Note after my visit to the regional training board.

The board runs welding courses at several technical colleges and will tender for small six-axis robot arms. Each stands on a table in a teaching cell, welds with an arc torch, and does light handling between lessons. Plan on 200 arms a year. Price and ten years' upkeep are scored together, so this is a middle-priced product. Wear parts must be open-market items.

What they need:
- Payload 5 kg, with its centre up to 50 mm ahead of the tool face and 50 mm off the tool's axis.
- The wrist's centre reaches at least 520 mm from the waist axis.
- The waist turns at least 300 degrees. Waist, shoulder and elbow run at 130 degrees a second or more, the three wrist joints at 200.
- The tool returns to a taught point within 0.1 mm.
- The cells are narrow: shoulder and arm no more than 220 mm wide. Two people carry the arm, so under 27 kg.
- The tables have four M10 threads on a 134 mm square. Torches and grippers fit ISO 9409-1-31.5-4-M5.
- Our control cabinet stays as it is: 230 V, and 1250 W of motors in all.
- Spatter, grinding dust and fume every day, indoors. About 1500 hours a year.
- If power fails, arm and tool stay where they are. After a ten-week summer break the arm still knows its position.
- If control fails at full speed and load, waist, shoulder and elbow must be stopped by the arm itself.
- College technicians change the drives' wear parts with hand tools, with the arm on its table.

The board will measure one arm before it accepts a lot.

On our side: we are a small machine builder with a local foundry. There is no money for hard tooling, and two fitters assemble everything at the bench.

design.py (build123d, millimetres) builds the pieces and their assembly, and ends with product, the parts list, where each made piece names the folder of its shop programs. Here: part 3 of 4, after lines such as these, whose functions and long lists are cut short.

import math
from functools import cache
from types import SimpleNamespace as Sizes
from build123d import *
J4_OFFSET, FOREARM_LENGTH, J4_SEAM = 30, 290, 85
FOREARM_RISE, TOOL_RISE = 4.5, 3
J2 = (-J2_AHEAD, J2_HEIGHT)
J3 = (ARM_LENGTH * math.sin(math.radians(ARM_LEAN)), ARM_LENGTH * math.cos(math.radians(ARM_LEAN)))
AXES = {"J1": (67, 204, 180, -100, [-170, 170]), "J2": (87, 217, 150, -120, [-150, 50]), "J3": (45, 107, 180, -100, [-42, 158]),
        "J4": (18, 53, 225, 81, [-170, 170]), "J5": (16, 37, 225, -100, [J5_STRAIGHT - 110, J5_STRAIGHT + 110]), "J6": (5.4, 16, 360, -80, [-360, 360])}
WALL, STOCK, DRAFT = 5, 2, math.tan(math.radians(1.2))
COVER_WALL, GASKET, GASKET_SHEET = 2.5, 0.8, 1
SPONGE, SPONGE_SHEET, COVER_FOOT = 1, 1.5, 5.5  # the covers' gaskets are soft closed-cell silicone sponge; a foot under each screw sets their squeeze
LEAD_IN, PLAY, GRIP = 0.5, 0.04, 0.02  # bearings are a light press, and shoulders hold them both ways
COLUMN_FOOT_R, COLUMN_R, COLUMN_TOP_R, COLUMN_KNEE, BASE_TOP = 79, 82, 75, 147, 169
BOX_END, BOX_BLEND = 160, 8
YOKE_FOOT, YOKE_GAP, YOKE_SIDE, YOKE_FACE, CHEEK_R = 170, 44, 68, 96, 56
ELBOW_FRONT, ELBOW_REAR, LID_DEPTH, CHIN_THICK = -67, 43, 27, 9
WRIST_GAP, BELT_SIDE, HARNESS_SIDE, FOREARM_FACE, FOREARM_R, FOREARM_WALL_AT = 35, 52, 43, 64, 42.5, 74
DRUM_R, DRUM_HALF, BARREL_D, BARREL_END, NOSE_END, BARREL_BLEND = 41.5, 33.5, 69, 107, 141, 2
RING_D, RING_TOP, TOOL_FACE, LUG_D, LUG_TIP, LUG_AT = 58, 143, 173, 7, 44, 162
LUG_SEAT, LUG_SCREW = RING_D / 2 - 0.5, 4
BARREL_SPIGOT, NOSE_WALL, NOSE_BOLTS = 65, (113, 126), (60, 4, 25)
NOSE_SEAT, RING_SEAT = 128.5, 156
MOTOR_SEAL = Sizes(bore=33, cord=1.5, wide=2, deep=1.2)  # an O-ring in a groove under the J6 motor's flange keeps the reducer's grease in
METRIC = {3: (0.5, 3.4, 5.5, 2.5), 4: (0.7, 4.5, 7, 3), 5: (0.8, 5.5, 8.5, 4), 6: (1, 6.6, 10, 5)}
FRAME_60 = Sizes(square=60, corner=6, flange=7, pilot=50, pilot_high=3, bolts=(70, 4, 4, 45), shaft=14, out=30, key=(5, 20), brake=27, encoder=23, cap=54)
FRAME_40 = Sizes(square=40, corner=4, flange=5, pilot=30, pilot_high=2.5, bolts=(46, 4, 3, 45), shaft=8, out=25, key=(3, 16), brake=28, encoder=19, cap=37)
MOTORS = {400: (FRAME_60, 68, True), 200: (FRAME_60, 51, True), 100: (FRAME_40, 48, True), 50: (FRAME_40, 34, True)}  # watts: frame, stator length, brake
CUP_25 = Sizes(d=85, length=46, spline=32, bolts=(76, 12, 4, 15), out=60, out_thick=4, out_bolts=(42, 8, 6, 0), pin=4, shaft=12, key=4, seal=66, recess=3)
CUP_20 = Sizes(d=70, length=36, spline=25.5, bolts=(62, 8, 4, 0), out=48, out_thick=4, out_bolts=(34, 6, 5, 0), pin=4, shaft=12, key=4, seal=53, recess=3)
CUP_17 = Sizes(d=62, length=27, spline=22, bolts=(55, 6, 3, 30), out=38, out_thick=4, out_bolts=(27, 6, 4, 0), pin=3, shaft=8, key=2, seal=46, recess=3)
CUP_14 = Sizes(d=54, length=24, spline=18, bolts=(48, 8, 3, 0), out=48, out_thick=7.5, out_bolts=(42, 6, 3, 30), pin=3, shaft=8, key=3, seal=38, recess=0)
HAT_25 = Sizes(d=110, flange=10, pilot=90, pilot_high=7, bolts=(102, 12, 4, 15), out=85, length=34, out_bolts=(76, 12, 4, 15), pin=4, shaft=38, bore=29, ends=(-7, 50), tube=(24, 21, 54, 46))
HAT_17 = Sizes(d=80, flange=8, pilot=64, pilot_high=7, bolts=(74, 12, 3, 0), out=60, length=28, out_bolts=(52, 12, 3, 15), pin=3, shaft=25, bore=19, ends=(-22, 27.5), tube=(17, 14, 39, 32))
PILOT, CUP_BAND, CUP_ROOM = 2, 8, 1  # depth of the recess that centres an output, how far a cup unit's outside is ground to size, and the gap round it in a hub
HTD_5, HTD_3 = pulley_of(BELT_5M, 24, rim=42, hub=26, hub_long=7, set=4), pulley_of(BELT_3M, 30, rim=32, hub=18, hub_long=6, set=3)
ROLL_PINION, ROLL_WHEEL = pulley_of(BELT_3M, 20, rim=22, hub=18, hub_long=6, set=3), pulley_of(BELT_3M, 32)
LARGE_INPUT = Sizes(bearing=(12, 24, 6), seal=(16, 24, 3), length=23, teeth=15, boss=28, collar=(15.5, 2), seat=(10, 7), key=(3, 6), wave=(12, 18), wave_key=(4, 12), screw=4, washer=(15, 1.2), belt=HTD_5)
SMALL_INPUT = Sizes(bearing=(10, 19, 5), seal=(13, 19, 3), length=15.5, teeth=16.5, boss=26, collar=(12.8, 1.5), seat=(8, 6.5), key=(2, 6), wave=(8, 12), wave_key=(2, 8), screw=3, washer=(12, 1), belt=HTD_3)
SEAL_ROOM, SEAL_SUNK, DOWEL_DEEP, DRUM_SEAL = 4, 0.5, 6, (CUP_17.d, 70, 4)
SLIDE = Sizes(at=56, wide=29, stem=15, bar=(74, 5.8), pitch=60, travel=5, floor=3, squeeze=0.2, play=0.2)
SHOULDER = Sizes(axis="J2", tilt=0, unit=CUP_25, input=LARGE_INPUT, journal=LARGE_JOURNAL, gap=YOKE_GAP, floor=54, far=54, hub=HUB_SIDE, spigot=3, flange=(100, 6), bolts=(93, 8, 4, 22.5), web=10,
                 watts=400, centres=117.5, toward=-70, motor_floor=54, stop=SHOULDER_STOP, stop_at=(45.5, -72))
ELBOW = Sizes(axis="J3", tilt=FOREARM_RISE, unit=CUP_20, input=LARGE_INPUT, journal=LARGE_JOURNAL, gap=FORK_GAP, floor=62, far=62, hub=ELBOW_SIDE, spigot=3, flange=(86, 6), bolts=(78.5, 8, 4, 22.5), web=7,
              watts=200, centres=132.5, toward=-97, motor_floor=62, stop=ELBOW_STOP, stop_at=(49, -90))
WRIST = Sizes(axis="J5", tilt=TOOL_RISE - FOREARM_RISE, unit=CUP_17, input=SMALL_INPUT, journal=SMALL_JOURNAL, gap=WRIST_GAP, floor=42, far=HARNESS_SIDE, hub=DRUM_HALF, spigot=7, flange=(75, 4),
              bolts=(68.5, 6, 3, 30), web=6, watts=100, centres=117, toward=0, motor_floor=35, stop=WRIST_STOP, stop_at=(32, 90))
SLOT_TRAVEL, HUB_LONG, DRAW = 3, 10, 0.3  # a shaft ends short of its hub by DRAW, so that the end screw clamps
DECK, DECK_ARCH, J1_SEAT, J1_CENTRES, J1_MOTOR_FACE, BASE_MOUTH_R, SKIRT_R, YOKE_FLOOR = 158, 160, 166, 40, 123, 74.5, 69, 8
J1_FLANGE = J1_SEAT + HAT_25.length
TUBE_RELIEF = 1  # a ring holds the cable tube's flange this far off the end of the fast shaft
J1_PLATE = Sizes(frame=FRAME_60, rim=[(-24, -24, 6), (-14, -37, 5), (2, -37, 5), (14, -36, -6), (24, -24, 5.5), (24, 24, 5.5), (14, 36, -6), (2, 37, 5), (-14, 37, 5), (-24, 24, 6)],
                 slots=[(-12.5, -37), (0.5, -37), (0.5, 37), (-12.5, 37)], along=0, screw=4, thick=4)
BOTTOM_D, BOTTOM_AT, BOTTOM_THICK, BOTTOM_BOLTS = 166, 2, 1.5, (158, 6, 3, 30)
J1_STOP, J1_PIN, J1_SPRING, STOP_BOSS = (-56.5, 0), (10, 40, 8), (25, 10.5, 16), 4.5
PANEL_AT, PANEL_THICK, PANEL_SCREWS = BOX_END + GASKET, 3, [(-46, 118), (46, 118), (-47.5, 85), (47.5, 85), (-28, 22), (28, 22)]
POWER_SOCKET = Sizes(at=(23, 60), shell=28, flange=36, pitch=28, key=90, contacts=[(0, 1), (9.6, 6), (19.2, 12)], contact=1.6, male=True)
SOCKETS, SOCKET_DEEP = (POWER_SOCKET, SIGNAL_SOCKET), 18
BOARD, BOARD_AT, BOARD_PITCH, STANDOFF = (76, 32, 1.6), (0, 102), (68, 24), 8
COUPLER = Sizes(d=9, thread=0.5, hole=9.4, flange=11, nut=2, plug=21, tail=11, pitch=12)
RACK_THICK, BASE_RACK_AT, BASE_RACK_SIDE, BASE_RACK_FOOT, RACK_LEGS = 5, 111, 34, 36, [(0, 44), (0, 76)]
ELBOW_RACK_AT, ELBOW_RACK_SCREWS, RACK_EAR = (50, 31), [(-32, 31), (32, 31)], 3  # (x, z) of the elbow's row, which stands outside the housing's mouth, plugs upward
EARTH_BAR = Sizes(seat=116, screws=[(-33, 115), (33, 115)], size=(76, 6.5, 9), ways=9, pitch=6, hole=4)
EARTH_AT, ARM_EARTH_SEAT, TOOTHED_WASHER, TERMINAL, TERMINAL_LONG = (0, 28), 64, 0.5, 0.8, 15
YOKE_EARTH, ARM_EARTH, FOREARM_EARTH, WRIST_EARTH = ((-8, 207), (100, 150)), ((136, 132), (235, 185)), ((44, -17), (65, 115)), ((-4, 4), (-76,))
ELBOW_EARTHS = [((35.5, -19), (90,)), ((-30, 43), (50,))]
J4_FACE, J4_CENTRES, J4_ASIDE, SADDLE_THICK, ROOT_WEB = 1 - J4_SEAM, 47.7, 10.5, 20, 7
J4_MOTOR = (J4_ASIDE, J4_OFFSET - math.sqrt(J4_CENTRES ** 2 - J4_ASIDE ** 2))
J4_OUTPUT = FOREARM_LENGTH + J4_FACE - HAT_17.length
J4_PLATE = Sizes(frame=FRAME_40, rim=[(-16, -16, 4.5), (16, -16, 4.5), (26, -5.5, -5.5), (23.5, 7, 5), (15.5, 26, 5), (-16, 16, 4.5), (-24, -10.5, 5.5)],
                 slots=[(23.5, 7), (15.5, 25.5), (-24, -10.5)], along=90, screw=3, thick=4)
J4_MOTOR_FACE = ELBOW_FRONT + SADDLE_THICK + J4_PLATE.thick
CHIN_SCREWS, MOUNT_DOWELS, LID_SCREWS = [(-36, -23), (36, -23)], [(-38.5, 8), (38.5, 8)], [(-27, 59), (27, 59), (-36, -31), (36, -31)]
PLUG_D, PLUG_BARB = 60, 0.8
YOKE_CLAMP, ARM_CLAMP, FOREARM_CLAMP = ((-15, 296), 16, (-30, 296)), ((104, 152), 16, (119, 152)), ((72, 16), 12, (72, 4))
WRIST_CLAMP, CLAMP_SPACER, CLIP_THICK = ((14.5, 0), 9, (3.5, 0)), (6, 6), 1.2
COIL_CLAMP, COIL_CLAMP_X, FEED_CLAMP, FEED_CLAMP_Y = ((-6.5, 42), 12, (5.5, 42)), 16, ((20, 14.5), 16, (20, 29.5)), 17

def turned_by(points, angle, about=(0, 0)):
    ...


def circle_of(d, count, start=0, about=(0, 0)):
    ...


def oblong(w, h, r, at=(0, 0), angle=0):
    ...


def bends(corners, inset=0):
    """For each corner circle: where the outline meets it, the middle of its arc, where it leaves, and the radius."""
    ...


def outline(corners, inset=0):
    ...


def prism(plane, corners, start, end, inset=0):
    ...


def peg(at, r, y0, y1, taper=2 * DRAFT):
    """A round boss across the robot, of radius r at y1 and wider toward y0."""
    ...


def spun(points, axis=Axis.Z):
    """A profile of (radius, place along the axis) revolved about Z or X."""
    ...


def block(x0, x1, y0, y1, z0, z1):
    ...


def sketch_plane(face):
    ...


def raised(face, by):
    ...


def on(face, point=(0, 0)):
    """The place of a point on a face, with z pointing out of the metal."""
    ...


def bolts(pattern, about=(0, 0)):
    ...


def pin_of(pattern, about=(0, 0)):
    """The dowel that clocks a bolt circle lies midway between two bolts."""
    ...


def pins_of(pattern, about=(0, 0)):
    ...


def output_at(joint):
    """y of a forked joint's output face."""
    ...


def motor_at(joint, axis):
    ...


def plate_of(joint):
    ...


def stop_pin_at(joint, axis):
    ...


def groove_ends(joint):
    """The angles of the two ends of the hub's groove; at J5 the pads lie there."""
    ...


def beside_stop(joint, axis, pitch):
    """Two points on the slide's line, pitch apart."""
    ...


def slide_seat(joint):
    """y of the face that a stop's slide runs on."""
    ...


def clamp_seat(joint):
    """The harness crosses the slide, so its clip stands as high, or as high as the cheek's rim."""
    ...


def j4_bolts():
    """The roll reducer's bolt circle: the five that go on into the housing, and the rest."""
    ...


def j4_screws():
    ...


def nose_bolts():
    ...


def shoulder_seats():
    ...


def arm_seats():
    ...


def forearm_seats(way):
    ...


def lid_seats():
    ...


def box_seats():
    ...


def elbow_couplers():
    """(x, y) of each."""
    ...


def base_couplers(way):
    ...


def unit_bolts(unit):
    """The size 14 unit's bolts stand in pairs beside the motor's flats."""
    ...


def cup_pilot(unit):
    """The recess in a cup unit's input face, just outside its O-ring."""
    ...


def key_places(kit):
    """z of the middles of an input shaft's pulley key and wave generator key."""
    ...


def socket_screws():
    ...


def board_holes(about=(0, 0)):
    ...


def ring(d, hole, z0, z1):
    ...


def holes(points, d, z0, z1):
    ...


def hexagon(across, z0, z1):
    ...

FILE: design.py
def make_diamond_pin(d, long):
    """Its shank, m6 like a dowel, is pressed in; its head is a slip fit, and is relieved to two lands that look along y."""
    head = (d - PLAY / 2) / 2
    with BuildPart() as pin:
        add(spun([(0, 0), (0.4 * d, 0), (d / 2, 0.1 * d), (d / 2, DOWEL_DEEP), (head, DOWEL_DEEP), (head, long - 0.1 * d), (0.4 * d, long), (0, long)]))
        with BuildSketch(Plane.XY.offset(DOWEL_DEEP)):
            Circle(d)
            Polygon((0.35 * d, 0), (0, 0.75 * d), (-0.35 * d, 0), (0, -0.75 * d), mode=Mode.SUBTRACT)
        extrude(amount=long - DOWEL_DEEP, mode=Mode.SUBTRACT)
    return pin.part


def make_key(wide, long):
    """DIN 6885 A, lying along z on the plane x = 0."""
    return prism(Plane.YZ, [(0, (wide - long) / 2, wide / 2), (0, (long - wide) / 2, wide / 2)], 0, wide)


def make_outer_ring(hole, d, wide):
    inner = hole / 2 + 0.16 * (d - hole) + 0.05
    return spun([(inner, 0), (d / 2 - 0.3, 0), (d / 2, 0.3), (d / 2, wide - 0.3), (d / 2 - 0.3, wide), (inner, wide)])


def make_inner_ring(hole, d, wide):
    return ring(hole + 0.32 * (d - hole), hole, 0, wide)


def make_o_ring(hole):
    return Solid.make_torus(hole / 2 + 0.75, 0.75)


def make_lip_seal(hole, d, wide):
    """Its open side, which faces the grease, is at z = wide."""
    r, lip = d / 2, hole / 2
    return spun([(lip + 0.8, 0), (r, 0), (r, wide), (r - 1, wide), (r - 1, 1), (lip + 1.5, 1), (lip + 1, wide - 0.5), (lip, wide - 0.5), (lip, wide - 1)])


def make_nut(size):
    with BuildPart() as nut:
        add(hexagon(METRIC[size][2], 0, 0.8 * size))
        holes([(0, 0)], size, 0, size)
    return nut.part


def make_earth_lug():
    with BuildPart() as lug:
        add([ring(8, 4.3, 0, TERMINAL), block(3, 9, -1.6, 1.6, 0, TERMINAL), on(("+X", 8), (0, 1.8)) * Solid.make_cylinder(1.8, TERMINAL_LONG - 8)])
    return lug.part


def earth_ways():
    return [(k - (EARTH_BAR.ways - 1) / 2) * EARTH_BAR.pitch for k in range(EARTH_BAR.ways)]


def make_earth_bar():
    """Lies along x on z = 0; the wires enter along y, each under a screw of its own."""
    long, high, deep = EARTH_BAR.size
    with BuildPart() as bar:
        add(block(-long / 2, long / 2, -high / 2, high / 2, 0, deep))
        add([Pos(x, 0, deep) * spun([(0, 0), (2, 0), (2, 1.5), (2.75, 1.5), (2.75, 4), (0, 4)]) for x in earth_ways()])
        add([block(x - 0.4, x + 0.4, -high, high, deep + 3, deep + 4) for x in earth_ways()], mode=Mode.SUBTRACT)
        add([peg((x, deep / 2), EARTH_BAR.hole / 2, -high, high, 0) for x in earth_ways()], mode=Mode.SUBTRACT)
        holes([(y, 0) for y, _ in EARTH_BAR.screws], METRIC[4][1], 0, deep)
    return bar.part


def make_toothed_washer():
    """Bites through the paint under the earth lug; drawn flat."""
    return ring(8, 4.3, 0, TOOTHED_WASHER)


def motor_length(watts):
    frame, stator, brake = MOTORS[watts]
    return stator + frame.brake * brake + frame.encoder


def motor_square(frame, z0, z1):
    """The motor's body, hollowed at the corners for the flange screws."""
    with BuildPart() as body:
        add(prism(Plane.XY, oblong(frame.square, frame.square, frame.corner), z0, z1))
        add([prism(Plane.XY, [(u, v, METRIC[frame.bolts[2]][2] / 2 + 0.5), (1.5 * u, 1.5 * v, frame.corner + 3)], z0, z1) for u, v in bolts(frame.bolts)], mode=Mode.SUBTRACT)
    return body.part


def make_motor_stator(watts):
    """The flange's face is z = 0 and the shaft points to +z."""
    frame, stator, _ = MOTORS[watts]
    with BuildPart() as case:
        add(prism(Plane.XY, oblong(frame.square, frame.square, frame.corner), -frame.flange, 0))
        holes(bolts(frame.bolts), METRIC[frame.bolts[2]][1], -frame.flange, 0)
        add([motor_square(frame, -stator, -frame.flange), ring(frame.pilot - PLAY, frame.shaft, 0, frame.pilot_high)])
        holes([(0, 0)], frame.shaft + 0.1, -stator, frame.pilot_high)
        holes([(0, 0)], frame.square / 2 + 1, 6 - stator, -frame.flange - 3)
        if watts == 50:
            add(block(frame.square / 2 - 1, frame.square / 2 + 6, -3, 3, 4 - stator, 15 - stator))  # power plug
    return case.part


def make_motor_rotor(watts):
    frame, stator, _ = MOTORS[watts]
    (wide, long), r = frame.key, frame.shaft / 2
    with BuildPart() as rotor:
        end, drum = frame.encoder / 2 - motor_length(watts), frame.square / 4
        add(spun([(0, end), (r, end), (r, 6.5 - stator), (drum, 6.5 - stator), (drum, -frame.flange - 3.5), (r, -frame.flange - 3.5), (r, frame.out - 0.5), (r - 0.5, frame.out), (0, frame.out)]))
        add(Pos(r - 0.6 * wide, 0, frame.out - 1 - long / 2) * make_key(wide, long))
        if watts == 50:
            holes([(0, 0)], SMALL_INPUT.screw, frame.out - 8, frame.out)  # tapped shaft end
    return rotor.part


def make_motor_brake(frame):
    with BuildPart() as brake:
        add(motor_square(frame, -frame.brake, 0))
        holes([(0, 0)], frame.shaft + 0.1, -frame.brake, 0)
    return brake.part


def plug_places(frame):
    """Where the power lead and the encoder lead leave the end of a motor's cap."""
    return [(frame.square * 0.37, way * frame.square * 0.15, -frame.encoder + 4) for way in (-1, 1)]


def make_motor_encoder(frame):
    """The cap, with keyed sockets for the power and encoder plugs."""
    with BuildPart() as cap:
        add(spun([(0, -frame.encoder), (frame.cap / 2 - 2, -frame.encoder), (frame.cap / 2, 2 - frame.encoder), (frame.cap / 2, 0), (0, 0)]))
        add(block(frame.square / 4, frame.square, -frame.square, frame.square, -frame.encoder, -2), mode=Mode.SUBTRACT)
        add([block(frame.square / 4 - 1, frame.square / 2 - 3, y - frame.square / 8, y + frame.square / 8, z, -1) for _, y, z in plug_places(frame)])
        holes([(0, 0)], frame.shaft + 0.1, -frame.encoder / 2 - 0.5, 0)
    return cap.part


def race(r, z, out):
    """The V of a crossed roller race."""
    return [(r + out, z - 2), (r + out + 2, z), (r + out, z + 2)]


def make_cup_housing(unit):
    """Circular spline and the bearing's outer ring; the floor of the input side's recess is z = 0. Beyond its ground band the outside is relieved."""
    r, front, pilot = (unit.d - PLAY / 2) / 2, unit.length - unit.out_thick - 0.5, cup_pilot(unit) / 2
    with BuildPart() as housing:
        add(spun([(unit.spline, 0), (unit.seal / 2, 0), (unit.seal / 2, 1.2), (pilot, 1.2), (pilot, -unit.recess), (r, -unit.recess), (r, CUP_BAND), (r - 0.3, CUP_BAND + 1), (r - 0.3, front - 0.5), (r - 0.8, front),
                  (unit.spline - 1.9, front), *race(unit.spline - 2, front - 3, 0.1)[::-1], (unit.spline - 1.9, front - 5.5), (unit.spline + 0.6, front - 5.5), (unit.spline + 0.6, unit.length / 4), (unit.spline, unit.length / 4)]))
        holes(unit_bolts(unit), unit.bolts[2], -unit.recess, 2.5 * unit.bolts[2])
    return housing.part


def output_depth(unit):
    return unit.out_thick if unit is CUP_14 else 2 * unit.out_bolts[2]


def generator_end(unit):
    kit = LARGE_INPUT if unit.shaft > 8 else SMALL_INPUT
    return kit.collar[1] + kit.wave[1]


def make_cup_flexspline(unit):
    """The flexible cup, with the bearing's inner ring and the output flange."""
    r, front, floor = unit.spline - 0.1, unit.length - unit.out_thick - 0.5, generator_end(unit) + 4.2
    with BuildPart() as output:
        add(spun([(r - 0.7, 0.5), (r, 0.5), (r, front - 6), (unit.spline - 2, front - 6), *race(unit.spline - 2, front - 3, 0), (unit.spline - 2, front + 0.5), (unit.out / 2 - PLAY / 2, front + 0.5),
                  (unit.out / 2 - PLAY / 2, unit.length - 0.4), (unit.out / 2 - 0.4, unit.length), (0, unit.length), (0, floor), (unit.shaft / 2 + 5, floor), (unit.shaft / 2 + 5, front - 8.5), (r - 0.7, front - 8.5)]))
        holes(bolts(unit.out_bolts), unit.out_bolts[2], unit.length - output_depth(unit), unit.length)
        holes(pin_of(unit.out_bolts), unit.pin, unit.length - 5, unit.length)
    return output.part


def make_cup_generator(unit):
    """The size 14 hub is closed at its end, where it is screwed to the motor's shaft."""
    r, start, end = unit.spline - 0.9, 2 if unit.shaft > 8 else 1.5, generator_end(unit)
    with BuildPart() as generator:
        add([ring(2 * r, unit.shaft + PLAY, start, unit.length / 4 + 1), ring(unit.shaft + 9, unit.shaft + PLAY, start, end)])
        add(block(0, unit.shaft / 2 + 0.45 * unit.key, -unit.key / 2, unit.key / 2, 0, end), mode=Mode.SUBTRACT)
        if unit is CUP_14:
            add(ring(unit.shaft + 6, METRIC[SMALL_INPUT.screw][1], FRAME_40.out + NOSE_WALL[0] - NOSE_WALL[1], end))
    return generator.part


def make_hat_flexspline(unit):
    """Flexible hat, the bearing's outer ring with its flange, and the rear cover; the flange's seat is z = 0."""
    r, hub, neck = unit.out / 2, unit.shaft / 2 + 0.05, unit.out / 2 - 10
    with BuildPart() as hat:
        add(spun([(hub, -unit.pilot_high), (unit.pilot / 2 - 0.5, -unit.pilot_high), (unit.pilot / 2 - PLAY / 2, 0.5 - unit.pilot_high), (unit.pilot / 2 - PLAY / 2, 0), (unit.d / 2, 0), (unit.d / 2, unit.flange),
                  (r - 1.9, unit.flange), *race(r - 2, unit.flange / 2 + 1, 0.1)[::-1], (r - 1.9, 1), (neck, 1), (neck, unit.length - 7), (neck - 0.7, unit.length - 7), (neck - 0.7, 0), (hub, 0)]))
        holes(bolts(unit.bolts), METRIC[unit.bolts[2]][1], 0, unit.flange)
        if unit is HAT_25:
            holes(circle_of(unit.tube[3], 3), 3, -unit.pilot_high, -1)
    return hat.part


def make_hat_spline(unit):
    """Circular spline, the bearing's inner ring and the front cover."""
    r, hub, neck = unit.out / 2 - PLAY / 2, unit.shaft / 2 + 0.05, unit.out / 2 - 9.9
    with BuildPart() as spline:
        add(spun([(neck + 0.6, 1.5), (unit.out / 2 - 2, 1.5), *race(unit.out / 2 - 2, unit.flange / 2 + 1, 0), (unit.out / 2 - 2, unit.flange + 0.5), (r, unit.flange + 0.5), (r, unit.length - 0.4), (r - 0.4, unit.length),
                  (hub, unit.length), (hub, unit.length - 6.5), (neck, unit.length - 6.5), (neck, unit.length - 15), (neck + 0.6, unit.length - 15)]))
        holes(bolts(unit.out_bolts), unit.out_bolts[2], unit.length - 3 * unit.out_bolts[2], unit.length)
        holes(pin_of(unit.out_bolts), unit.pin, unit.length - 5, unit.length)
        if unit is HAT_17:
            holes(circle_of(unit.tube[3], 3), 3, unit.length - 6, unit.length)
    return spline.part


def make_hat_generator(unit):
    """The hollow input shaft, with flats for the pulley's set screws."""
    low, high = unit.ends
    with BuildPart() as generator:
        add([ring(unit.shaft - 0.02, unit.bore, low, high), ring(unit.out - 21.6, unit.bore, unit.length - 15, unit.length - 7.5)])
        z0, z1 = (high - 8, high) if unit is HAT_25 else (low, low + 8)
        add([Rot(0, 0, angle) * block(unit.shaft / 2 - 0.5, unit.shaft, -9, 9, z0, z1) for angle in (0, 90 if unit is HAT_25 else -90)], mode=Mode.SUBTRACT)
    return generator.part


def belt_length(wheel, pinion, centres):
    step = (wheel.teeth - pinion.teeth) * wheel.pitch / (2 * math.pi)
    return round(2 * centres + (wheel.teeth + pinion.teeth) * wheel.pitch / 2 + step ** 2 / centres)


def make_belt(wheel, pinion, centres):
    """Runs round the wheel at the origin and the pinion on +x; its teeth are drawn on the free spans only."""
    loop, (r, high) = [(0, 0, wheel.d / 2), (centres, 0, pinion.d / 2)], wheel.tooth
    (end, _, _, _), (_, _, start, _) = bends(loop)
    along = (end - start).normalized()
    free = [start + along * wheel.pitch * k + along.rotate(Axis.Z, 90) * (high - r) for k in range(3, int(centres / wheel.pitch) - 2)]
    with BuildPart() as band:
        with BuildSketch():
            add(Face(outline(loop, -wheel.back)))
            add(Face(outline(loop)), mode=Mode.SUBTRACT)
            with Locations(*[(at.X, way * at.Y) for at in free for way in (-1, 1)]):
                Circle(r)
        extrude(amount=wheel.belt)
    return band.part


def make_socket(kind):
    """Flange receptacle with its key; the one that takes the cabinet's live plug has pins."""
    r, spots = kind.shell / 2, [at for d, count in kind.contacts for at in circle_of(d, count)]
    with BuildPart() as socket:
        add([prism(Plane.XY, oblong(kind.flange, kind.flange, 4), 0, 3), Rot(0, 0, kind.key) * block(r - 3.2, r - 1, -1, 1, 9, 20),
             spun([(0, -SOCKET_DEEP), (r - 2, -SOCKET_DEEP), (r - 2, -8), (r - 0.2, -8), (r - 0.2, 1), (r, 1), (r, 21), (r - 2, 21), (r - 2, 9), (0, 9)])])
        holes(circle_of(kind.pitch * math.sqrt(2), 4, 45), 3.2, 0, 3)
        if kind.male:
            add([Solid.make_cylinder(kind.contact / 2, 6, Plane((*at, 9))) for at in spots])
        else:
            holes(spots, kind.contact, 4, 9)
    return socket.part


def make_coupler():
    """A threaded socket whose collar lies on z = 0, with its plug below it; drawn mated, as one."""
    r, collar, joint = COUPLER.d / 2, COUPLER.flange / 2, -RACK_THICK - COUPLER.nut - 1
    return spun([(0, -COUPLER.plug), (r - 1.5, -COUPLER.plug), (r, 4 - COUPLER.plug), (r, joint - 0.6), (r - 0.6, joint - 0.6), (r - 0.6, joint), (r, joint), (r, 0), (collar, 0), (collar, 1.5), (r, 1.5),
                 (r - 1, COUPLER.tail), (0, COUPLER.tail)])


def make_coupler_nut():
    return ring(COUPLER.flange, COUPLER.d, 0, COUPLER.nut)


def make_washer(kit):
    return ring(kit.washer[0], kit.screw + 0.3, 0, kit.washer[1])


def make_clip_spacer():
    return ring(CLAMP_SPACER[0], 3.2, 0, CLAMP_SPACER[1])


def make_standoff():
    return ring(4.2, 3, 0, STANDOFF)


def make_stop_pad(stop):
    wide, deep = stop.groove
    return Solid.make_cylinder(wide / 2 - 0.05, deep - 0.5)


def make_stop_spring():
    d, hole, high = J1_SPRING
    return ring(d, hole, 0, high)


def make_clip(where):
    """Nylon P-clip, which grips the bundle over a wrap of rubber tape: its screw is on the z axis, its loop lies toward +x and runs along y."""
    hole, reach = where[1], math.dist(where[0], where[2])
    with BuildPart() as clamp:
        add([prism(Plane.XY, oblong(reach + 4.5, 9, 2, ((reach - 4.5) / 2, 0)), 0, CLIP_THICK), peg((reach, hole / 2 + 1.1), hole / 2 + 1.1, -4.4, 4.4, 0)])
        add(peg((reach, hole / 2 + 1.1), hole / 2, -5, 5, 0), mode=Mode.SUBTRACT)
        holes([(0, 0)], 3.4, 0, 2)
    return clamp.part


def make_plug():
    """Closes the driver's way to the roll output's screws; its barb springs out behind the wall."""
    r, neck = PLUG_D / 2, -WALL - 0.3
    return spun([(0, 1.5), (r + 2, 1.5), (r + 2, 0), (r, 0), (r, neck), (r + PLUG_BARB, neck), (r - 1, neck - 3), (r - 2.5, neck - 3), (r - 2.5, -0.5), (0, -0.5)])


# ---------------------------------------------------------------- Where everything goes
# Every screw is set with medium thread locker; those at the reducers are of grade 12.9.
WORLD = Location()
ARM_AT = Pos(J2[0], 0, J2[1])
ELBOW_AT = ARM_AT * Pos(J3[0], 0, J3[1]) * Rot(0, FOREARM_RISE, 0)
FOREARM_AT = ELBOW_AT * Pos(-FOREARM_LENGTH, 0, J4_OFFSET)
WRIST_AT = FOREARM_AT * Rot(0, TOOL_RISE - FOREARM_RISE, 0)
SCREW_NAMES = {"ISO4762": "Screw", "ISO7380": "Button screw", "ISO4026": "Set screw"}
places, bodies, joins, joints, couples, drives, standard = {}, {"base": []}, [], [], [], [], {}


def point(at, *local):
    return [round(v, 3) for v in (at * Pos(*local or (0, 0, 0))).position]


def way(at, *local):
    return [round(v, 5) for v in (at * Pos(*local or (0, 0, 1))).position - at.position]


def fit(name, body, at):
    places.setdefault(name, []).append(at)
    bodies.setdefault(body, []).append(copy := f"{name}-{len(places[name])}")
    return copy


def put(copies, at=None, travel=0, toward=(0, 0, 1)):
    """A step of assembly: the copies come from the side that toward shows, in the frame at."""
    step = {"put": [copies] if isinstance(copies, str) else list(copies)}
    return step | {"from": way(at, *toward), "travel": travel} if at else step


def group(name, steps):
    return {"group": name, "steps": steps}


def screw(size, long, body, at, kind="ISO4762"):
    standard[name := f"{SCREW_NAMES[kind]} M{size}x{long}"] = f"{kind} M{size}x{long}"
    return fit(name, body, at)


def fasten(size, long, body, frame, face, points, travel=45, kind="ISO4762"):
    return put([screw(size, long, body, frame * on(face, at), kind) for at in points], frame * on(face), travel)


def set_screws(size, long, body, frame, z, r, angles):
    spots = [frame * Rot(0, 0, angle) * on(("+X", r), (0, z)) for angle in angles]
    return [put(screw(size, long, body, at, "ISO4026"), at, 20) for at in spots]


def pins(d, long, body, holder, spots, travel=15, name="Dowel"):
    """Pressed into the holder; each spot is the pin's inner end."""
    if name == "Dowel":
        standard[f"{name} {d}x{long}"] = f"ISO2338 {d}x{long}"
    copies = [fit(f"{name} {d}x{long}", body, at) for at in spots]
    joins.extend([pin, holder, "press"] for pin in copies)
    return put(copies, spots[0], travel)


def dowel(unit, output, body, frame):
    """Clocks a reducer's output, whose frame is given."""
    return pins(unit.pin, 10, body, output, [frame * Pos(*pin_of(unit.out_bolts)[0], unit.length - 5)])


def diamond_pin(unit, holder, body, frame, seat):
    """Clocks a hollow reducer, with its lands along the bolt circle. It is pressed into the bare casting, over an anvil, so that no press bears on the reducer's bearing."""
    [(u, v)] = pin_of(unit.out_bolts)
    return pins(unit.pin, 10, body, holder, [frame * on(raised(seat, -DOWEL_DEEP), (u, v)) * Rot(0, 0, math.degrees(math.atan2(v, u)))], 40, "Diamond pin")


def lip_seal(sizes, body, holder, at):
    joins.append([seal := fit("Lip seal {}x{}x{}".format(*sizes), body, at), holder, "press"])
    return seal


def stop_pads(joint, body, housing, frame):
    floor = ("+Y", joint.hub - joint.stop.groove[1])
    pads = [fit(f"Stop pad {joint.stop.groove[0]}", body, frame * on(floor, turned_by([(joint.stop_at[0], 0)], angle)[0])) for angle in groove_ends(joint)]
    joins.extend([pad, housing, "glue"] for pad in pads)
    return put(pads, frame * on(floor), 15)


def sprung_stop(joint, name, body, frame, axis):
    """The buffers go into their pocket, the slide between them, and its shoulder screws last."""
    def place(y, at):
        return frame * on(("+Y", y), at) * Rot(0, 0, -joint.stop_at[1])
    seat, apart = place(slide_seat(joint), beside_stop(joint, axis, 0)[0]), SLIDE.stem + joint.stop.buffer[2] - SLIDE.squeeze
    return [put([fit(f"{name} buffer", body, place(joint.gap + SLIDE.floor, at)) for at in beside_stop(joint, axis, apart)], seat, 40), put(fit(f"{name} stop", body, seat), seat, 50),
            put([fit("Guide screw", body, place(slide_seat(joint), at)) for at in beside_stop(joint, axis, SLIDE.pitch)], seat, 40)]


def couplers(kinds, body, frame, x, spots):
    """Pushed into their rack from the side of their tails, and held by their ring nuts."""
    copies = [fit(f"{kind} coupler", body, frame * on(("+X", x), at)) for kind, at in zip(kinds, spots)]
    nuts = [fit("Coupler nut", body, frame * on(("-X", x - RACK_THICK), at)) for at in spots]
    return [put(copies, frame, COUPLER.plug + 10, REARWARD), put(nuts, frame, 30, FORWARD)]


def earth(where, body, frame, face, long=8):
    """A toothed washer, the ring terminals of the bonding straps, and their screw."""
    (at, angles), (_, out) = where, sketch_plane(face)
    seat = frame * on(face, at)
    lugs = [seat * Pos(0, 0, TOOTHED_WASHER + k * TERMINAL) * Rot(0, 0, out * angle) for k, angle in enumerate(angles)]
    earth_lugs.setdefault(body, []).extend(lugs)
    return [put(fit("Toothed washer", body, seat), seat, 60), *[put(fit("Earth lug", body, lug), seat, 60) for lug in lugs],
            fasten(4, long, body, seat, ("+Z", TOOTHED_WASHER + len(lugs) * TERMINAL), [(0, 0)], 60, "ISO7380")]


def clocked(unit):
    """Turns an output so that its dowel meets the hole in the face that it looks at."""
    u, v = pin_of(unit.out_bolts)[0]
    return Rot(0, 0, -2 * math.degrees(math.atan2(v, u)))


def bearing(sizes, outer_body, inner_body, at):
    name = {12: "Bearing 6901", 10: "Bearing 6800", 45: "Bearing 6809", 30: "Bearing 6806"}[sizes[0]]
    return fit(f"{name} outer", outer_body, at), fit(f"{name} inner", inner_body, at)


def hinge(name, parent, child, at, limits=None):
    joints.append({"name": name, "type": "hinge", "on": parent, "moves": child, "at": point(at), "axis": way(at)} | ({"range": limits} if limits else {}))


def servo(axis, watts, link, rotor_body, at):
    frame, stator, brake = MOTORS[watts]
    parts = [fit(f"Servo {watts} W stator", link, at), fit(f"Servo {watts} W rotor", rotor_body, at), fit(f"Servo {watts} W encoder", link, at * Pos(0, 0, -stator - frame.brake * brake))]
    rated, peak, speed, _, _ = AXES[axis]
    drives.append({"joint": axis, "by": parts[:2], "rated": rated, "peak": peak, "speed": speed, "brake": brake})
    motor_frames[axis] = at * Pos(0, 0, -stator - frame.brake * brake), frame, link
    hinge(rotor_body, link, rotor_body, at)
    return parts + [fit(f"Servo {watts} W brake", link, at * Pos(0, 0, -stator))] if brake else parts


def belt_stage(axis, watts, link, at, plate, plate_at, teeth_at, belt_at, centres, driven):
    """A motor on its plate with its pulley, as a group, and the step that lays the belt on."""
    frame, rotor = MOTORS[watts][0], f"{axis} rotor"
    belt, wheel, size = (ROLL_PINION, ROLL_WHEEL, "Roll") if axis == "J4" else (HTD_5, HTD_5, "Large") if frame is FRAME_60 else (HTD_3, HTD_3, "Small")
    pulley_at = at * Pos(0, 0, teeth_at)
    steps = [put(servo(axis, watts, link, rotor, at)), put(fit(plate, link, plate_at), at, 40), fasten(frame.bolts[2], 12 if frame is FRAME_60 else 8, link, at, ("-Z", -frame.flange), bolts(frame.bolts), 130),
             put(pulley := fit(f"{size} motor pulley", rotor, pulley_at), at, 35), *set_screws(belt.set, (belt.hub - frame.shaft) // 2, rotor, pulley_at, -1 - belt.hub_long / 2, belt.hub / 2, [90])]
    band = fit(f"Belt {belt_length(wheel, belt, centres)} {belt.pitch}M", link, belt_at)
    couples.append({"follows": rotor, "drive": f"{axis} input", "between": [pulley, driven], "belt": band})
    return group(f"{axis} motor", steps), {"put": [band], "in_place": "wound"}  # the endless belt is slipped over the pulleys while the motor stands slack in its slots


def reduce(axis, fast, generator, output):
    couples.append({"follows": fast, "drive": axis, "ratio": AXES[axis][3], "between": [generator, output], "unit": True})


def end_screw(kit, body, at, face):
    """Screw and wide washer that clamp a hub on an input shaft."""
    seat = at * on(face)
    return [put(fit(f"Washer M{kit.screw} large", body, seat), seat, 15), fasten(kit.screw, 10 if kit.screw > 3 else 8, body, seat, ("+Z", kit.washer[1]), [(0, 0)], 20, "ISO7380")]


def cup_unit(axis, unit, parent, child, fast, at, output_frame, fastening):
    """The wave generator goes onto its shaft and is fastened; then the rest of the reducer is pushed over it."""
    size = f"Reducer {UNIT_SIZES[unit.d]}"
    parts = [fit(f"{size} circular spline", parent, at), fit(f"{size} flexspline", child, output_frame), fit(f"{size} wave generator", fast, at)]
    reduce(axis, fast, parts[2], parts[1])
    standard[name := f"O-ring {unit.seal}"] = f"ORING {unit.seal}x1.5"
    gear = [put(parts[:2]), dowel(unit, parts[1], child, output_frame), put(fit(name, parent, at * Pos(0, 0, 0.6)), at, 10, (0, 0, -1))]
    return [put(parts[2], at, 30), *fastening, group(f"{axis} reducer", gear), put(f"@{axis} reducer", at, 40)]


def forked_joint(joint, name, parent, child, frame, centre, child_frame, fork, housing, inside=()):
    """The steps that hang a link in a fork: the drive from the left, the output screws, the steps inside the hub, the stop and the journal from the right, then motor and belt."""
    axis, kit, unit, pivot, fast, plate = joint.axis, joint.input, joint.unit, joint.journal, f"{joint.axis} input", plate_of(joint)
    size, inward, wide = "Large" if kit is LARGE_INPUT else "Small", (0, 0, -1), kit.bearing[2]
    at = frame * on(("+Y", joint.spigot - joint.floor), centre)
    hinge(axis, parent, child, frame * on(("+Y", 0), centre), AXES[axis][4])
    hinge(fast, parent, fast, at)
    cartridge_copy, shaft = fit(f"{name} cartridge", parent, at), fit(f"{size} input shaft", fast, at)
    inner, outer = (bearing(kit.bearing, parent, fast, at * Pos(0, 0, z)) for z in (-SEAL_ROOM - wide, -kit.length))
    joins.extend([ring_copy, mate, "press"] for rings in (inner, outer) for ring_copy, mate in zip(rings, (cartridge_copy, shaft)))
    keys = [fit(f"Key {w}x{long}", fast, at * Pos(d / 2 - 0.6 * w, 0, z)) for d, (w, long), z in zip((kit.seat[0], kit.wave[0]), (kit.key, kit.wave_key), key_places(kit))]
    pulley = fit(f"{size} shaft pulley", fast, at * Pos(0, 0, -kit.teeth - kit.belt.wide))
    outside = ("-Z", -joint.spigot - joint.flange[1])
    drive = [put(cartridge_copy), put(inner, at, 15), put(fit(f"{size} bearing spacer", fast, at * Pos(0, 0, wide - kit.length)), at, 20, inward), put(outer, at, 15, inward),
             put(shaft, at, 45), put(lip_seal(kit.seal, parent, cartridge_copy, at * Pos(0, 0, -SEAL_SUNK - kit.seal[2])), at, 30),
             *(put(key, at, 30, (1, 0, 0)) for key in keys), put(pulley, at, 20, inward), *end_screw(kit, fast, at, ("-Z", -kit.length - kit.seat[1])),
             *cup_unit(axis, unit, parent, child, fast, at, child_frame * on(("+Y", joint.spigot - joint.floor)) * clocked(unit), end_screw(kit, fast, at, ("+Z", generator_end(unit)))),
             fasten(unit.bolts[2], 16 if unit.bolts[2] > 3 else 14, parent, at, outside, unit_bolts(unit))]
    support = bearing(pivot.bearing, child, parent, child_frame * on(("+Y", joint.hub - pivot.bearing[2])))
    joins.append([support[0], housing, "press"])
    motor = frame * on(("-Y", -joint.motor_floor), motor_at(joint, centre)) * Rot(0, 0, joint.toward)
    teeth_y = joint.floor - joint.spigot + kit.teeth
    facing = motor * Rot(0, 0, 180) if joint is WRIST else motor  # the wrist motor's sockets face its clip
    stage, belt = belt_stage(axis, joint.watts, parent, facing, "Wrist motor plate" if joint is WRIST else "Large motor plate", motor, teeth_y - joint.motor_floor,
                             frame * on(("-Y", -teeth_y - 0.5), centre) * Rot(0, 0, joint.toward), joint.centres, pulley)
    dowels = pins(unit.pin, DOWEL_DEEP + joint.flange[1], parent, fork, [frame * on(("-Y", DOWEL_DEEP - joint.floor), spot) for spot in pins_of(joint.bolts, centre)], 30)
    stop = sprung_stop(joint, name, parent, frame, centre) if joint is not WRIST else [
        pins(*joint.stop.pin, parent, fork, [frame * on(("+Y", joint.far - joint.stop.pin[1]), stop_pin_at(joint, centre))], 50, "Stop pin")]
    return [dowels, group(f"{axis} drive", drive), put(f"@{axis} drive", at, 110, inward), fasten(joint.bolts[2], 14 if joint.bolts[2] > 3 else 10, parent, at, outside, bolts(joint.bolts), 60),
            fasten(unit.out_bolts[2], {6: 20, 5: 14, 4: 12}[unit.out_bolts[2]], child, child_frame, ("+Y", output_at(joint) + joint.web), bolts(unit.out_bolts), 130),
            *inside, *stop, put(support, at, 70), put(fit(f"{size} journal", parent, frame * on(("+Y", joint.far), centre)), at, 60),
            fasten(pivot.bolts[2], 12 if pivot.bolts[2] > 3 else 10, parent, frame, ("+Y", joint.far + pivot.flange[1]), bolts(pivot.bolts, centre), 60),
            stage, put(f"@{axis} motor", motor, 170), belt, fasten(plate.screw, 12 if plate.screw > 3 else 8, parent, motor, ("+Z", plate.thick), plate.slots, 60)]

def hollow_unit(axis, unit, name, flange_body, spline_body, fixed, at, pulley_at, tube_at):
    """A hollow reducer with its cable tube and pulley, as a group."""
    size, fast, moving = f"Hollow reducer {UNIT_SIZES[unit.d]}", f"{axis} input", spline_body if flange_body == fixed else flange_body
    parts = [fit(f"{size} flexspline", flange_body, at), fit(f"{size} circular spline", spline_body, at * clocked(unit)), fit(f"{size} wave generator", fast, at)]
    hinge(fast, fixed, fast, at if unit is HAT_17 else tube_at)
    reduce(axis, fast, parts[2], parts[flange_body == fixed])
    steps = [put(parts), put(pulley := fit(f"{name} pulley", fast, pulley_at), pulley_at, 20),
             *set_screws(4, 5, fast, pulley_at, -1 - HUB_LONG / 2, unit.shaft / 2 + 4.5, [0, 90]),
             put(fit(f"{name} tube", moving, tube_at), tube_at, 90), fasten(3, 8, moving, tube_at, ("+Z", 3), circle_of(unit.tube[3], 3))]
    if unit is HAT_25:
        steps.insert(-2, put(fit("Tube spacer", moving, tube_at * Pos(0, 0, -TUBE_RELIEF)), tube_at, 20))
    return group(f"{axis} reducer", steps), pulley


def seal_under(name, body, frame, looks, seat, gap=GASKET, thick=GASKET_SHEET):
    """A gasket on a seat, which is measured the way that it looks."""
    out = 1 if looks[0] == "+" else -1
    plane, _ = sketch_plane((looks, out * (seat + gap / 2)))
    return put(fit(name, body, frame * plane.offset(-thick / 2).location), frame * on((looks, 0)), 60)


def close(name, gasket_name, body, frame, looks, seats):
    """Gasket, cover and screws."""
    out, rim = 1 if looks[0] == "+" else -1, seats[-1][1]
    steps = [seal_under(gasket_name, body, frame, looks, rim - SPONGE, SPONGE, SPONGE_SHEET), put(fit(name, body, frame), frame * on((looks, 0)), 60)]
    for long, foot, seat in sorted({(screw_length(foot, seat), foot, seat) for _, foot, seat in seats}):
        steps.append(fasten(3, long, body, frame, (looks, out * seat), [at for at, *rest in seats if rest == [foot, seat]]))
    return steps


def screw_length(foot, seat):
    """Two diameters of thread, or the thickness of the wrist cartridge's flange."""
    thread = WRIST.flange[1] if foot == WRIST.floor + WRIST.flange[1] else 6
    return 2 * round((seat - foot + thread) / 2)


def clip_at(where, frame, face):
    (u, v), _, (su, sv) = where
    return frame * on(face, (su, sv)) * Rot(0, 0, sketch_plane(face)[1] * math.degrees(math.atan2(v - sv, u - su)))


def clamp(where, body, frame, face, plastic=False):
    at = clip_at(where, frame, face)
    steps = [put(fit(f"Cable clip {where[1]}", body, at), at, 60)]
    return steps + [put(fit("Tapping screw", body, at * Pos(0, 0, CLIP_THICK)), at, 60) if plastic else fasten(3, 6, body, at, ("+Z", CLIP_THICK), [(0, 0)], 60)]


UNIT_SIZES = {CUP_25.d: 25, CUP_20.d: 20, CUP_17.d: 17, CUP_14.d: 14, HAT_25.d: 25, HAT_17.d: 17}
motor_frames, earth_lugs = {}, {}
DOWN, REARWARD, FORWARD = (0, 0, -1), (1, 0, 0), (-1, 0, 0)


def waist():
    at, motor = on(("-Z", J1_FLANGE)), Pos(J1_CENTRES, 0, J1_MOTOR_FACE)
    joins.append([spring := fit("Stop spring", "base", Pos(*J1_STOP, BASE_TOP - J1_SPRING[2])), "Base-1", "press"])
    steps = [put(fit("Base", "base", WORLD)), pins(*J1_PIN[:2], "base", "Base-1", [Pos(*J1_STOP, BASE_TOP + J1_PIN[2] - J1_PIN[1])], 40), put(spring, WORLD, 30),
             diamond_pin(HAT_25, "Base-1", "base", WORLD, ("+Z", J1_SEAT))]
    hinge("J1", "base", "yoke", Pos(0, 0, BASE_TOP), AXES["J1"][4])
    teeth_z = J1_FLANGE - HAT_25.ends[1] - 2 - HTD_5.wide
    unit, pulley = hollow_unit("J1", HAT_25, "Waist", "yoke", "base", "base", at, at * Pos(0, 0, HAT_25.ends[1] + 2), Pos(0, 0, J1_FLANGE + HAT_25.pilot_high + TUBE_RELIEF))
    yoke = [put(fit("Shoulder yoke", "yoke", WORLD)), unit, {"put": ["@J1 reducer"], "path": [[0, 0, -8], [-6, 0, 0], [0, 0, -70]]},  # past the stop rib
            fasten(4, 16, "yoke", WORLD, ("-Z", J1_FLANGE - HAT_25.flange), bolts(HAT_25.bolts), 80)]
    stage, belt = belt_stage("J1", 400, "base", motor * Rot(0, 0, 180), "Waist motor plate", motor, teeth_z - 0.8 - J1_MOTOR_FACE, Pos(0, 0, teeth_z + 0.1), J1_CENTRES, pulley)  # its sockets face the open middle of the base
    return steps + [group("yoke", yoke), put("@yoke", WORLD, 60), fasten(4, 16, "base", WORLD, ("-Z", DECK), bolts(HAT_25.out_bolts), 190),
                    stage, {"put": ["@J1 motor"], "path": [[0, 0, -14], [-4, 0, 0], [0, 0, -150]]}, belt, fasten(4, 12, "base", motor, ("-Z", 0), J1_PLATE.slots, 140)]


def shoulder():
    return [put(fit("Upper arm", "arm", ARM_AT), WORLD, 130), *forked_joint(SHOULDER, "Shoulder", "yoke", "arm", WORLD, J2, ARM_AT, "Shoulder yoke-1", "Upper arm-1")]


def elbow():
    return [put(fit("Elbow housing", "elbow", ELBOW_AT), WORLD, 130), *forked_joint(ELBOW, "Elbow", "arm", "elbow", ARM_AT, J3, ELBOW_AT, "Upper arm-1", "Elbow housing-1")]


def forearm():
    axis, (long, short) = (0, J4_OFFSET), j4_bolts()
    at, teeth_x = ELBOW_AT * on(("-X", J4_FACE), axis), J4_FACE - HAT_17.ends[0] + 2
    hinge("J4", "elbow", "forearm", at, AXES["J4"][4])
    unit, pulley = hollow_unit("J4", HAT_17, "Roll", "elbow", "forearm", "elbow", at, ELBOW_AT * on(("+X", teeth_x), axis), at * Pos(0, 0, HAT_17.length))
    heading = math.degrees(math.atan2(J4_MOTOR[1] - J4_OFFSET, J4_MOTOR[0]))
    stage, belt = belt_stage("J4", 100, "elbow", ELBOW_AT * on(("-X", J4_MOTOR_FACE), J4_MOTOR) * Rot(0, 0, -90), "Roll motor plate", ELBOW_AT * on(("+X", J4_MOTOR_FACE - J4_PLATE.thick), J4_MOTOR),
                             J4_MOTOR_FACE - teeth_x - HTD_3.wide, ELBOW_AT * on(("+X", teeth_x + 0.5), axis) * Rot(0, 0, heading), J4_CENTRES, pulley)
    flange = ("-X", J4_FACE - HAT_17.flange)
    drive = [put(fit("Roll mount", "elbow", ELBOW_AT)), unit, put("@J4 reducer", at, 60), fasten(3, 16, "elbow", ELBOW_AT, flange, short),
             pins(4, 10, "elbow", "Roll mount-1", [ELBOW_AT * on(("+X", ELBOW_FRONT - 5), spot) for spot in MOUNT_DOWELS]),
             put(fit("Motor saddle", "elbow", ELBOW_AT * on(("+X", ELBOW_FRONT), J4_MOTOR)), ELBOW_AT, 40, REARWARD), stage, put("@J4 motor", ELBOW_AT, 50, REARWARD), belt,
             fasten(3, 30, "elbow", ELBOW_AT, ("+X", J4_MOTOR_FACE), j4_screws(), 140)]
    plug_at = FOREARM_AT * on(("-X", FOREARM_WALL_AT))
    link = [put(fit("Forearm", "forearm", FOREARM_AT)), diamond_pin(HAT_17, "Forearm-1", "forearm", FOREARM_AT, ("+X", J4_OUTPUT))]
    steps = [group("J4 drive", drive), put("@J4 drive", at, 150), fasten(3, 35, "elbow", ELBOW_AT, flange, long, 70), fasten(3, 12, "elbow", ELBOW_AT, ("-X", ELBOW_FRONT - 5), CHIN_SCREWS, 70),
             group("forearm", link), put("@forearm", at, 60), fasten(3, 14, "forearm", FOREARM_AT, ("-X", J4_OUTPUT - ROOT_WEB), bolts(HAT_17.out_bolts), 240), put(fit("Blanking plug", "forearm", plug_at), plug_at, 130)]
    joins.append(["Blanking plug-1", "Forearm-1", "snap"])
    return steps


def wrist():
    rear, front = NOSE_WALL
    motor, at = WRIST_AT * on(("-Z", -rear)), WRIST_AT * on(("-Z", -front))
    hinge("J6", "wrist", "flange", at, AXES["J6"][4])
    standard[seal := f"O-ring {MOTOR_SEAL.bore}"] = f"ORING {MOTOR_SEAL.bore}x{MOTOR_SEAL.cord}"
    nose = [put(fit("Wrist nose", "wrist", WRIST_AT)), put(fit(seal, "wrist", motor * Pos(0, 0, MOTOR_SEAL.deep / 2)), WRIST_AT, 15),
            put(servo("J6", 50, "wrist", "J6 rotor", motor), WRIST_AT, 40), fasten(3, 12, "wrist", motor, ("-Z", -FRAME_40.flange), bolts(FRAME_40.bolts), 98),
            *cup_unit("J6", CUP_14, "wrist", "flange", "J6 rotor", at, at * clocked(CUP_14), [fasten(3, 8, "J6 rotor", at, ("+Z", generator_end(CUP_14)), [(0, 0)], 30, "ISO7380")]),
            fasten(3, 20, "wrist", WRIST_AT, ("+Z", -rear), unit_bolts(CUP_14), 108)]
    lug_at = WRIST_AT * on(("+X", LUG_SEAT), (0, -LUG_AT))
    standard["Lug screw"] = f"ISO4762 M{LUG_SCREW}x20"
    steps = [put(fit("Wrist housing", "wrist", WRIST_AT)), stop_pads(WRIST, "wrist", "Wrist housing-1", WRIST_AT),
             put(lip_seal(DRUM_SEAL, "wrist", "Wrist housing-1", WRIST_AT * on(("+Y", -DRUM_HALF))), WRIST_AT, 15, (0, -1, 0)), group("nose", nose), put("@nose", at, 98), fasten(3, 30, "wrist", WRIST_AT, ("-Z", -NOSE_SEAT), nose_bolts(), 60),
             put(fit("Output ring", "flange", WRIST_AT), at, 20), fasten(3, 12, "flange", WRIST_AT, ("-Z", -RING_SEAT), bolts(CUP_14.out_bolts)), put(fit("Index lug", "flange", lug_at), lug_at, 15),
             put(fit("Lug screw", "flange", lug_at * Pos(0, 0, LUG_TIP - LUG_SEAT - LUG_SCREW)), lug_at, 30),
             *close("Wrist box", "Box gasket", "wrist", WRIST_AT, "+X", box_seats())]
    web = ("+Y", output_at(WRIST) + WRIST.web)
    post, clip = WRIST_AT * on(web, WRIST_CLAMP[2]), clip_at(WRIST_CLAMP, WRIST_AT, raised(web, CLAMP_SPACER[1]))
    inside = [*earth(WRIST_EARTH, "wrist", WRIST_AT, web, 6), put(fit("Clip spacer", "wrist", post), post, 60),
              {"put": [fit(f"Cable clip {WRIST_CLAMP[1]}", "wrist", clip)], "path": [way(clip, 0, 0, 1), way(clip, -5, 0, 0), way(clip, 0, 0, 60)]}, fasten(3, 12, "wrist", clip, ("+Z", CLIP_THICK), [(0, 0)], 60)]
    return [group("wrist", steps), put("@wrist", FOREARM_AT, 110, FORWARD), *forked_joint(WRIST, "Wrist", "forearm", "wrist", FOREARM_AT, (0, 0), WRIST_AT, "Forearm-1", "Wrist housing-1", inside)]


def panel():
    outer, inner = ("+X", PANEL_AT + PANEL_THICK), ("-X", PANEL_AT)
    posts = [fit("Standoff", "base", on(("-X", outer[1]), at)) for at in board_holes(BOARD_AT)]
    joins.extend([post, "Connector plate-1", "press"] for post in posts)
    board_x = outer[1] - STANDOFF
    standard["Tapping screw"] = "TAPPING 2.9x9.5"
    rack = [put(fit("Coupler rack", "base", WORLD)), *couplers(["Power"] * len(AXES) + ["Signal"] * len(AXES), "base", WORLD, BASE_RACK_AT, base_couplers(1) + base_couplers(-1))]
    steps = [put(fit("Connector plate", "base", on(("+X", PANEL_AT)))), put(posts, WORLD, 20, REARWARD),
             put([fit(name, "base", on(outer, socket.at)) for name, socket in zip(("Power socket", "Signal socket"), SOCKETS)], WORLD, 30, REARWARD),
             fasten(3, 6, "base", WORLD, raised(outer, 3), socket_screws(), kind="ISO7380"), put(fit("Battery board", "base", on(("-X", board_x), BOARD_AT)), WORLD, 30, FORWARD),
             fasten(3, 6, "base", WORLD, ("-X", board_x - BOARD[2]), board_holes(BOARD_AT), kind="ISO7380"),
             fasten(4, 10, "base", WORLD, outer, [EARTH_AT], kind="ISO7380"),
             *[put(fit(name, "base", on(raised(inner, z), EARTH_AT)), WORLD, 30, FORWARD) for name, z in (("Toothed washer", 0), ("Earth lug", TOOTHED_WASHER), ("Nut M4", TOOTHED_WASHER + TERMINAL))],
             group("rack", rack), put("@rack", WORLD, 50, FORWARD), put([fit("Tapping screw", "base", on(outer, at)) for at in RACK_LEGS], WORLD, 30, REARWARD)]
    bar, bar_top = on(("+X", EARTH_BAR.seat), (0, EARTH_BAR.screws[0][1])), ("+X", EARTH_BAR.seat + EARTH_BAR.size[2])
    return [put(fit("Earth bar", "base", bar), bar, 60), put([fit("Toothed washer", "base", on(bar_top, at)) for at in EARTH_BAR.screws], bar, 50),
            fasten(4, 16, "base", WORLD, raised(bar_top, TOOTHED_WASHER), EARTH_BAR.screws, 60),
            seal_under("Panel gasket", "base", WORLD, "+X", BOX_END), group("panel", steps), put("@panel", WORLD, 80, REARWARD), fasten(4, 10, "base", WORLD, outer, PANEL_SCREWS, kind="ISO7380"),
            seal_under("Bottom gasket", "base", WORLD, "-Z", -BOTTOM_AT - BOTTOM_THICK - GASKET), put(fit("Bottom plate", "base", Pos(0, 0, BOTTOM_AT)), WORLD, 20, DOWN),
            fasten(3, 8, "base", WORLD, ("-Z", BOTTOM_AT), bolts(BOTTOM_BOLTS), kind="ISO7380")]


def wiring():
    """Earth screws and clips on the right cheeks, and the elbow's rack."""
    (x, z), mouth = ELBOW_RACK_AT, ("+X", ELBOW_REAR)
    rack = [put(fit("Elbow rack", "elbow", ELBOW_AT)), *clamp(COIL_CLAMP, "elbow", ELBOW_AT, ("-X", COIL_CLAMP_X), True), *clamp(FEED_CLAMP, "elbow", ELBOW_AT, ("+Y", FEED_CLAMP_Y), True),
            *couplers(["Power", "Signal"] * 2, "elbow", ELBOW_AT * Rot(0, 90, 0), -z, [at[::-1] for at in elbow_couplers()])]
    return [*earth(YOKE_EARTH, "yoke", WORLD, ("+Y", YOKE_SIDE)), *clamp(YOKE_CLAMP, "yoke", WORLD, ("+Y", clamp_seat(SHOULDER))),
            *earth(ARM_EARTH, "arm", ARM_AT, ("+Y", ARM_EARTH_SEAT)), *clamp(ARM_CLAMP, "arm", ARM_AT, ("+Y", clamp_seat(ELBOW))),
            *earth(FOREARM_EARTH, "forearm", FOREARM_AT, ("+Y", HARNESS_SIDE)), *clamp(FOREARM_CLAMP, "forearm", FOREARM_AT, ("+Y", HARNESS_SIDE)),
            *[step for where in ELBOW_EARTHS for step in earth(where, "elbow", ELBOW_AT, mouth)],
            group("elbow rack", rack), put("@elbow rack", ELBOW_AT, 60, REARWARD), fasten(3, 10, "elbow", ELBOW_AT, raised(mouth, RACK_EAR), ELBOW_RACK_SCREWS, kind="ISO7380")]


def covers():
    steps = []
    for hand, looks, out in (("Left", "-Y", -1), ("Right", "+Y", 1)):
        steps += close(f"{hand} shoulder cover", "Shoulder gasket", "yoke", WORLD, looks, shoulder_seats()) + close(f"{hand} arm cover", "Arm gasket", "arm", ARM_AT, looks, arm_seats())
        steps += close(f"{hand} forearm cover", "Forearm gasket", "forearm", FOREARM_AT, looks, forearm_seats(out))
    return steps + close("Elbow lid", "Lid gasket", "elbow", ELBOW_AT, "+X", lid_seats())


# The leads come finished, with their plugs. Each is fed from its motor's end toward its coupler, clipped and plugged in before the panel and the covers go on, and is unplugged there
# when the J1 or J4 belt is changed; the leads have no step of their own
order = waist() + shoulder() + elbow() + forearm() + wrist() + panel() + wiring() + covers()


# ---------------------------------------------------------------- Harness
# Each lead is a strand of FEP cores in a braided sleeve, tied to its motor behind the plug; sleeves, ties and the motors' plugs aren't drawn
# From its clip on one link to that on the next, a lead lies loose and is untwisted at the middle of the joint's range. A coil in the elbow, a curl under the arm's cover
# and a spiral in the wrist drum make those lengths such that no lead takes more than about 360 degrees a metre.
FRAMES = {"base": WORLD, "yoke": WORLD, "arm": ARM_AT, "elbow": ELBOW_AT, "forearm": FOREARM_AT, "wrist": WRIST_AT}
LEAD_D, WIRE_D, SOCKET_BACK, GREEN = 4, 2.5, PANEL_AT + PANEL_THICK - SOCKET_DEEP, "#7ab51d plastic"
LANES = {"J6": (2.1, 2.1), "J5": (-2.1, 2.1), "J4": (0, 5.6), "J3": (5.6, 0), "J2": (5, 5), "earth": (-4.6, 4.6)}  # a power lead's place in the bundle; its encoder lead lies opposite
ROLL_LANES = {"J5": [(-2.1, -2.1), (-2.1, 2.1)], "J6": [(2.1, -2.1), (2.1, 2.1)], "earth": [(0, 4.6)]}  # the same beyond the elbow's rack
COIL = Sizes(r=18, pitch=14, corners=24, step=45)


def run(body, *corners):
    return [(body, Vector(point(FRAMES[body], *corner))) for corner in corners]


def in_clip(where, seat):
    """How far the middle of a clip's loop lies from the zero of its seat."""
    return seat + 1.1 + where[1] / 2


def through_clip(where, seat, *offsets):
    u, v = where[0]
    return [(u + du, in_clip(where, seat), v + dv) for du, dv in offsets]


def plug_end(axis, k, sideways, lead_in):
    """The last two corners of a lead, which meets its plug from the side or from the end."""
    at, frame, link = motor_frames[axis]
    x, y, z = plug_places(frame)[k]
    ends = [(frame.square / 2 - 3 + reach, y, -frame.encoder / 2) if sideways else (x, y, z - reach) for reach in (lead_in, 0)]
    return [(link, Vector(point(at, *end))) for end in ends]


def beside(path, lane, across):
    """The corners of a path that keeps its place beside the bundle's middle; across is the lane's first direction at the start."""
    ways = [(b - a).normalized() for (_, a), (_, b) in zip(path, path[1:])]
    offset, found = across * lane[0] + ways[0].cross(across) * lane[1], []
    for (body, corner), before, after in zip(path, ways[:1] + ways, ways + ways[-1:]):
        shift = offset.dot(after) / (1 + before.dot(after))
        found.append((body, corner + offset - before * shift))
        offset -= (before + after) * shift
    return found


def cable(path, d, finish):
    """Each corner is rounded as widely as its neighbours allow."""
    legs = [b - a for (_, a), (_, b) in zip(path, path[1:])]
    ways = [leg.normalized() for leg in legs]
    tans = [0, *[math.tan(math.radians(a.get_angle(b)) / 2) for a, b in zip(ways, ways[1:])], 0]
    stations = [(*path[0], ways[0])]
    for k, (body, corner) in list(enumerate(path))[1:-1]:
        reach = tans[k] * min(8 * d, *[legs[j].length / max(tans[j] + tans[j + 1], 0.01) for j in (k - 1, k)])
        before, after, half = ways[k - 1], ways[k], math.atan(tans[k])
        middle = [(body, corner + (after - before).normalized() * reach * math.tan(half / 2), (before + after).normalized())] if half > 0.35 else []
        stations += [(body, corner - before * reach, before), *middle, (body, corner + after * reach, after)]
    stations.append((*path[-1], ways[-1]))
    stations = [s for s, following in zip(stations, stations[1:] + stations[:1]) if (s[1] - following[1]).length > 2.5]
    return {"d": d, "finish": finish, "through": [[body, [round(v, 2) for v in at], [round(v, 4) for v in heading]] for body, at, heading in stations]}


def laid(bundle, lane, across, first, last):
    """One lane of a bundle, from the start of one of its stretches to the end of another."""
    names = [name for name, corners in bundle.items() for _ in corners]
    return beside(sum(bundle.values(), []), lane, across)[names.index(first):len(names) - names[::-1].index(last)]


def trunk(lane, first, last):
    """From the waist tube to the elbow's rack."""
    (x, z), y = J3, in_clip(ARM_CLAMP, clamp_seat(ELBOW))
    bundle = {"waist": run("base", (0, 0, 135)) + run("yoke", (0, 0, 226), (-31, 40, 240)), "window": run("yoke", (-33, 64, 250)),
              "yoke clip": run("yoke", *through_clip(YOKE_CLAMP, clamp_seat(SHOULDER), (0, -22), (0, 15))), "shoulder": run("yoke", *[(J2[0] + u, 80, J2[1] + v) for u, v in ((33, -30), (33, 8), (-5, 3))]) + run("arm", (0, 20, 0), (28, 20, 33)),
              "web": run("arm", (53, 23, 62)), "fork": run("arm", (92, 71, 110)), "clip": run("arm", *through_clip(ARM_CLAMP, clamp_seat(ELBOW), (0, -19))),
              "elbow": run("arm", *through_clip(ARM_CLAMP, clamp_seat(ELBOW), (0, 15)), *[(x + u, y, z + v) for u, v in ((38, -24), (32, 34), (-36, 23), (-36, -16), (0, -11))])
              + run("elbow", *through_clip(FEED_CLAMP, FEED_CLAMP_Y, (-19, 2), (5, -1)))}
    return laid(bundle, lane, Vector(1, 0, 0), first, last)


def roll(lane):
    """From the clip on the elbow's rack round the coil and through the roll tube to the forearm's clip."""
    (y, z), x = COIL_CLAMP[0], -in_clip(COIL_CLAMP, -COIL_CLAMP_X)
    r = COIL.r / math.cos(math.radians(COIL.step / 2))
    turns = [(x - COIL.pitch * k * COIL.step / 360, *turned_by([(r, 0)], 180 + COIL.step * (k + 0.5), (y + COIL.r, z))[0]) for k in range(COIL.corners)]
    path = run("elbow", (x, y, z + 21), *turns, (-34, -3, J4_OFFSET), (-60, 0, J4_OFFSET))
    path += run("forearm", (170, -1, 1), (134, 9, 27), (97, 32, 26), *through_clip(FOREARM_CLAMP, HARNESS_SIDE, (19, -2), (-8, 1)))
    return beside(path, lane, Vector(way(ELBOW_AT, 1, 0, 0)))


def tilt(lane, first, last):
    """From the forearm's clip through the wrist's journal and round the drum to its clip."""
    y = in_clip(WRIST_CLAMP, output_at(WRIST) + WRIST.web + CLAMP_SPACER[1])
    bundle = {"journal": run("forearm", (25, 51, 11), (-30, 50, 18), (-19, 57, -14), (6, 58, -14)), "drum": run("wrist", (5, 19, 6), (-4, 9, -34), (-28, 4, -17), (-27, 17, 31)),
              "clip": run("wrist", (WRIST_CLAMP[0][0], y, 32), (WRIST_CLAMP[0][0], y, -13))}
    return laid(bundle, lane, Vector(0, 1, 0), first, last)


def base_loop(lane, out):
    """Lets the panel be drawn out to change the cell."""
    z = POWER_SOCKET.at[1]
    return beside(run("base", (0, 0, 135), (0, 0, 108), (-42, 12 * out, 96), (-46, 30 * out, z - 6), (-12, 38 * out, z + 6)), (lane[0], -lane[1]), Vector(1, 0, 0))[:0:-1]
